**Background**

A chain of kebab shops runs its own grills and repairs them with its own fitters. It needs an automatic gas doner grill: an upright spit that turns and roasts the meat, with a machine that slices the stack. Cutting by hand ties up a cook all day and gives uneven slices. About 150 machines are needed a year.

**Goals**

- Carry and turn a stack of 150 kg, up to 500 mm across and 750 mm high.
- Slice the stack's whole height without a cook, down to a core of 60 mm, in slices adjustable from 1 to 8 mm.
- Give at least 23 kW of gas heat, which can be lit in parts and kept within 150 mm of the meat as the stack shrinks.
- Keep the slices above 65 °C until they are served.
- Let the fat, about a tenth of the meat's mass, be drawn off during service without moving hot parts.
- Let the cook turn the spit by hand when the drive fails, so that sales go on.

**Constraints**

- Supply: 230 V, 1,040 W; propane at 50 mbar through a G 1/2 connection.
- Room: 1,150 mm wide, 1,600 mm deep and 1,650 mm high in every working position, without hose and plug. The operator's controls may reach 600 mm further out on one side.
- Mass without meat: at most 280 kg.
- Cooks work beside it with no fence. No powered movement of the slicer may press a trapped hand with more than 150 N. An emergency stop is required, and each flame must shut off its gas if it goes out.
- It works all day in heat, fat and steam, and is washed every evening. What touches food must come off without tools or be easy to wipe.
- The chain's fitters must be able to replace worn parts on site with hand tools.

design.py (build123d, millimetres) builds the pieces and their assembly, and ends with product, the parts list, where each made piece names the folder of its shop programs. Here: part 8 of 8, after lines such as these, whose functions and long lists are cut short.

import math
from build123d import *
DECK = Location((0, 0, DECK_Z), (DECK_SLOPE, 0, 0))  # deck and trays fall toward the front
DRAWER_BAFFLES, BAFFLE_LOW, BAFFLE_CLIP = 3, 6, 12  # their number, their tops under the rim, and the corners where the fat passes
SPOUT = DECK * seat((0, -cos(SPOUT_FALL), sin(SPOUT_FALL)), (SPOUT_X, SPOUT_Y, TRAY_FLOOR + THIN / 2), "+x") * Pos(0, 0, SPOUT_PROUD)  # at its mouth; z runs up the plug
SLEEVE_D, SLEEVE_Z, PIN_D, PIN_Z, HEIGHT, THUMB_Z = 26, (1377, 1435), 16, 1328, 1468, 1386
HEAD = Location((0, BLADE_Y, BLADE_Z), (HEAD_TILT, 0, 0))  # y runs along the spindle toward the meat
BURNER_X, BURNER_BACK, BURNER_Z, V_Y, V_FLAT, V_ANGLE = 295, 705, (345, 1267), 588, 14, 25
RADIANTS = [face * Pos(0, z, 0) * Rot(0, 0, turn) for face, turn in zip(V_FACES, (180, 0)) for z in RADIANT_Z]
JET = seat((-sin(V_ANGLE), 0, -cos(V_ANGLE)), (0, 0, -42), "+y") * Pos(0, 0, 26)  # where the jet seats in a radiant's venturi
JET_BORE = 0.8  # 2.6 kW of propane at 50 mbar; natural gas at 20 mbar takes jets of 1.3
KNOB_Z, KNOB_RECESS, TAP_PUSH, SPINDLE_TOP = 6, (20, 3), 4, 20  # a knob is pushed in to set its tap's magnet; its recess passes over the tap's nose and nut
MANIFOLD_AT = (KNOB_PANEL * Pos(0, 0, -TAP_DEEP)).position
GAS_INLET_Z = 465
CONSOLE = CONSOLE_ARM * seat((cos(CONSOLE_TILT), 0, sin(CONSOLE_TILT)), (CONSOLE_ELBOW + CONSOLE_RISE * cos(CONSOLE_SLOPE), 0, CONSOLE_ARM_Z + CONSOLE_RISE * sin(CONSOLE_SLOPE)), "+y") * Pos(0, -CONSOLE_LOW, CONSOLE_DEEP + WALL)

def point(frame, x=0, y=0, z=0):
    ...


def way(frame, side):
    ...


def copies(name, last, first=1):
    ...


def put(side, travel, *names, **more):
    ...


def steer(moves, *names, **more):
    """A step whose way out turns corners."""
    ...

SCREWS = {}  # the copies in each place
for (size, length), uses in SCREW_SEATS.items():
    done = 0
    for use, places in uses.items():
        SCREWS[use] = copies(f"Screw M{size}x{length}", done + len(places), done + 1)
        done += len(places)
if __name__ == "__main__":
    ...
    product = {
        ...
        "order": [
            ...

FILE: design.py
            {"group": "cabinet", "steps": [
                {"put": ["Cabinet wall-1"]}, steer([("-y", 5), ("+z", 870)], *copies("Clinch nut M3", 2)), steer([("-y", 5), ("+z", 850)], *copies("Clinch nut M4", 35, 30)),
                steer([("+y", 5), ("+z", 600)], *copies("Clinch nut M4", 79, 76)), steer([("+y", 5), ("+z", 60)], *copies("Clinch nut M4", 81, 80)),
                steer([("-y", 5), ("+z", 60)], *copies("Clinch nut M4", 83, 82)), put("+z", 760, *copies("Corner pad", 3)), put("+z", 10, "Cabinet roof-1"), put("-z", 910, "Doubler-1"),
                put("-y", 300, "Cabinet floor-1"), put("-y", 220, "Baffle-1"), put("-x", 20, *copies("Lintel", 2)), put("-x", 20, *copies("Long rim", 2)), put("-x", 30, *copies("Short rim", 2)),
                put("-y", 10, *copies("Cabinet cover", 2)), put("-y", 20, *SCREWS["cabinet cover"]), put("-x", 150, "Earth stud-2"),
                put("-y", 10, "Cowl-1"), put("-y", 20, *SCREWS["cowl"][:2]), put("+y", 10, "Cowl-2"), put("+y", 20, *SCREWS["cowl"][2:]),
                put("+x", 30, *copies("Plate standoff", 4)), put("-x", 150, "Earth lug-2"), put("-x", 150, "Nut M6-2"), put("+y", 40, "Mains inlet-1"),
                put("+y", 20, *SCREWS["inlet"]), put("+x", 20, "Gland-1"), steer([("-x", 20), ("-y", 30), ("-x", 130)], "Gland nut-1"),
                {"group": "top arm", "steps": [
                    {"put": ["Post-1"]}, put("+z", 40, "Top slope-1"), put("+z", 70, "Top beam-1"), put("-y", 30, "Top arm cap-1"), put("+z", 1000, *copies("Post spacer", 2)),
                    put("+y", 30, *copies("Post stay", 2)), put("+z", 10, "Holder pad-1"), put("+z", 30, *copies("Holder stud", 4)),
                ]},
                put("+x", 60, "@top arm"), steer([("-x", 100), ("+y", 10), ("-x", 60)], *SCREWS["doubler"][:4]), put("-x", 160, *SCREWS["corner"][:2]),
                steer([("+x", 10), ("+z", 1010)], *copies("Post nut", 4)), steer([("+x", 10), ("+y", 70)], *copies("Post nut", 6, 5)),
            ]},
            put("-x", 250, "@cabinet"), steer([("-x", 100), ("+y", 10), ("-x", 70)], *SCREWS["doubler"][4:]), put("-x", 170, *SCREWS["rear cabinet"]), put("-x", 170, SCREWS["corner"][2]),
            {"group": "mounting plate", "steps": [
                {"put": ["Mounting plate-1"]}, put("+x", 20, *copies("Clinch nut M4", 29, 16)), put("-x", 10, "Drive supply-1"), put("+x", 20, *SCREWS["drive supply"]),
                put("-x", 40, "Logic supply-1"), put("+x", 20, *SCREWS["logic supply"]), put("-x", 90, *copies("Stepper driver", 3)), put("-x", 90, "Knife driver-1"),
                put("-x", 90, "Brake chopper-1"), put("-x", 90, *SCREWS["driver"]), put("-x", 90, "Warmer relay-1"), put("-x", 90, *SCREWS["relay"]), put("-x", 90, "DIN rail-1"),
                put("-x", 90, *SCREWS["DIN rail"]), put("-y", 230, "End bracket-1"), put("-x", 90, "End bracket screw-1"), put("-y", 220, "Terminals-1"), put("-y", 190, "Breaker-1"),
                put("-y", 160, "Mains filter-1"), put("-y", 110, "Contactor-1"), put("-y", 70, "Safety relay-1"), put("-y", 40, "End bracket-2"), put("-x", 110, "End bracket screw-2"),
                put("-x", 110, *copies("Board post", 4)), put("-x", 100, "Main board-1"), put("-x", 100, *SCREWS["board"]),
            ]},
            steer([("+y", 5), ("-x", 150)], "@mounting plate"), put("-x", 150, *SCREWS["mounting plate"]),
            {"group": "door", "steps": [
                {"put": ["Door-1"]}, put("-x", 30, SCREWS["door earth"][0]), put("+x", 30, "Earth lug-4"), put("+x", 30, "Nut M6-4"), put("+x", 30, "Fan plate-1"),
                put("-x", 20, *SCREWS["fan plate"]), put("+x", 30, "Door filter-1"), put("+x", 30, *copies("Fan spacer", 4)), put("+x", 30, "Door fan-1"),
                put("+x", 10, "Finger guard-1"), put("+x", 50, *SCREWS["door fan"]), put("-x", 40, "Lock barrel-1", "Lock plug-1", "Lock barrel-2", "Lock plug-2"),
                put("+x", 50, *copies("Lock nut", 2)), put("+x", 30, *copies("Lock tongue", 2)), put("+x", 30, *copies("Tongue screw", 2)),
                put("+z", 850, "Door leaf-1", "Fixed leaf-1", "Door leaf-2", "Fixed leaf-2", "Door leaf-3", "Fixed leaf-3"), put("+y", 30, *SCREWS["door leaf"]),
                steer([("-y", 10), ("+x", 50)], *copies("Nut M4", 6)), put("+x", 50, "Door gasket-1"),
            ]},
            steer([("+y", 15), ("-x", 60)], "@door"), put("+y", 100, *SCREWS["fixed leaf"]), put("-z", 60, "Upper friction washer-1"),
            {"group": "console", "steps": [
                {"put": ["Console arm-1"]}, put("+z", 50, "Swivel sleeve-1"), put("+z", 50, "Swivel stop-1"), put("+z", 60, "Console riser-1"), put("+z", 100, "Console back-1"),
                put("+z", 40, "Visor top-1"), put("-y", 170, "Visor side-1"), put("+x", 200, "Visor side-2"), put(way(CONSOLE, "+x"), 130, "Console grommet-1"),
                {"group": "console box", "steps": [
                    {"put": ["Console face-1"]}, steer([(way(CONSOLE, "+z"), 5), ("-y", 70)], "Clinch nut M4-72"), steer([(way(CONSOLE, "+z"), 5), ("-z", 230)], "Clinch nut M4-73"),
                    steer([(way(CONSOLE, "+z"), 5), (way(CONSOLE, "+x"), 90)], "Clinch nut M4-74"), steer([(way(CONSOLE, "+z"), 5), ("-z", 230)], "Clinch nut M4-75"),
                    put("+z", 250, *copies("Console side", 2)), put(way(CONSOLE, "+z"), 210, "Screen case-1", "Screen glass-1"), put(way(CONSOLE, "+z"), 100, "Legend plate-1"),
                    put(way(CONSOLE, "+z"), 130, "Stop body-1", "Stop head-1"), put(way(CONSOLE, "-z"), 200, "Stop nut-1"),
                ]},
                put(way(CONSOLE, "+z"), 310, "@console box"), put(way(CONSOLE, "-z"), 680, *SCREWS["console"]),
            ]},
            put("-z", 530, "@console"), put("-z", 20, "Lower friction washer-1"), put("+x", 620, "Swivel plate-1"), put("-z", 30, *SCREWS["swivel"]), put("-z", 30, SCREWS["stay"][0]),
            {"group": "tray", "steps": [
                {"put": ["Tray-1"]}, put("+z", 110, "Right tray end-1"), put("+z", 120, "Left tray end-1"), put("+z", 30, "Front flare-1"), put("+z", 40, "Side flare-1"),
                put(way(SPOUT, "-z"), 30, "Spout-1"), put(way(DECK, "-z"), 30, *copies("Tray stop", 2)),
                put(way(DECK, "+z"), 160, *copies("Strainer", 2)),
            ]},
            steer([(way(DECK, "+z"), 3.2), (way(DECK, "-y"), 19), (way(DECK, "+z"), 250)], "@tray"), put(way(SPOUT, "+z"), 390, "Drain plug-1"),
            {"group": "fat drawer", "steps": [
                {"put": ["Fat drawer-1"]}, put("+z", 50, *copies("Drawer side", 2)), put("+z", 50, *copies("Drawer baffle", DRAWER_BAFFLES)),
            ]},
            put("-y", 780, "@fat drawer"),
            {"group": "spit", "steps": [
                {"put": ["Spit foot-1"]}, put("+z", 20, "Plate seat-1"), put("+z", 40, "Spit bar-1"), put("+z", 10, "Spit tip-1"), put("+z", 920, "Large meat plate-1"),
                put("+z", 910, "Small meat plate-1"), put("+z", 860, "Meat-1"),
            ]},
            put("+z", 1170, "@spit"),
            {"group": "holder", "steps": [
                {"put": ["Holder plate-1"]}, put("+z", 40, "Holder sleeve-1"),
            ]},
            put("+z", 50, "@holder"), put("+z", 40, *copies("Holder washer", 4)), put("+z", 40, *copies("Dome nut", 4)),
            {"group": "holder pin", "steps": [
                {"put": ["Holder pin-1"]}, put("-z", 30, "Guide bush-5"),
            ]},
            put("+z", 120, "@holder pin"), put("+x", 910, "Thumb screw-1"), steer([(way(HEAD, "+y"), 5), ("+z", 250)], "Blade-1"),
            steer([(way(HEAD, "+y"), 10), ("+z", 190)], "Blade screw-1"), put("-x", 480, "Cap screw M4x6-1"), steer([("+x", 10), ("+z", 200)], "Cap screw M4x6-2"),
            {"group": "blade cover", "steps": [
                {"put": ["Blade cover-1"]}, put(way(HEAD, "-y"), 50, "Magnet-1"),
            ]},
            steer([(way(HEAD, "+y"), 10), ("+z", 210)], "@blade cover"), put("-x", 490, "Cover knurled screw-1"), put("+x", 850, "Cover knurled screw-2"),
        ],
        "show": [
            {"move": {"approach": 183, "lift": 10}, "seconds": 1.2},
            {"move": {"lift": -330, "approach": 185, "follower": -12, "knife": 1440}, "seconds": 1.2, "steady": True},
            {"move": {"lift": -630, "approach": 213, "follower": -20, "knife": 2880}, "seconds": 1.2, "steady": True},
            {"move": {"approach": 90, "follower": 0}, "seconds": 0.7},
            {"move": {"lift": 0, "approach": 0, "spit": 200}, "seconds": 1.7},
        ],
        "spec": {
            "grams": 219000, "size": [None, None, HEIGHT], "volts": 230, "watts": 1040, "mates": [["Gas inlet-1", "G1/2"]],
            "hot": {"Heater-1": 110, "Heater terminal-1": 70, "Burner face-1": 250, "Burner top-1": 180, "Burner bottom-1": 80, "Left burner side-1": 100, "Right burner side-1": 80, "Burner back-1": 80,
                    **dict.fromkeys(copies("Plaque", 10), 850)},  # estimates
            "flows": [{"of": "gas", "bar": 0.05, "in": [MANIFOLD_AT.X, BURNER_BACK + 10, GAS_INLET_Z], "out": point(RADIANTS[0] * JET, z=-22), "open": {"knob 1.turn": 90, "knob 1.slide": -TAP_PUSH}, "shut": {"knob 1.turn": 0}, "bore": JET_BORE}],
        },
    }
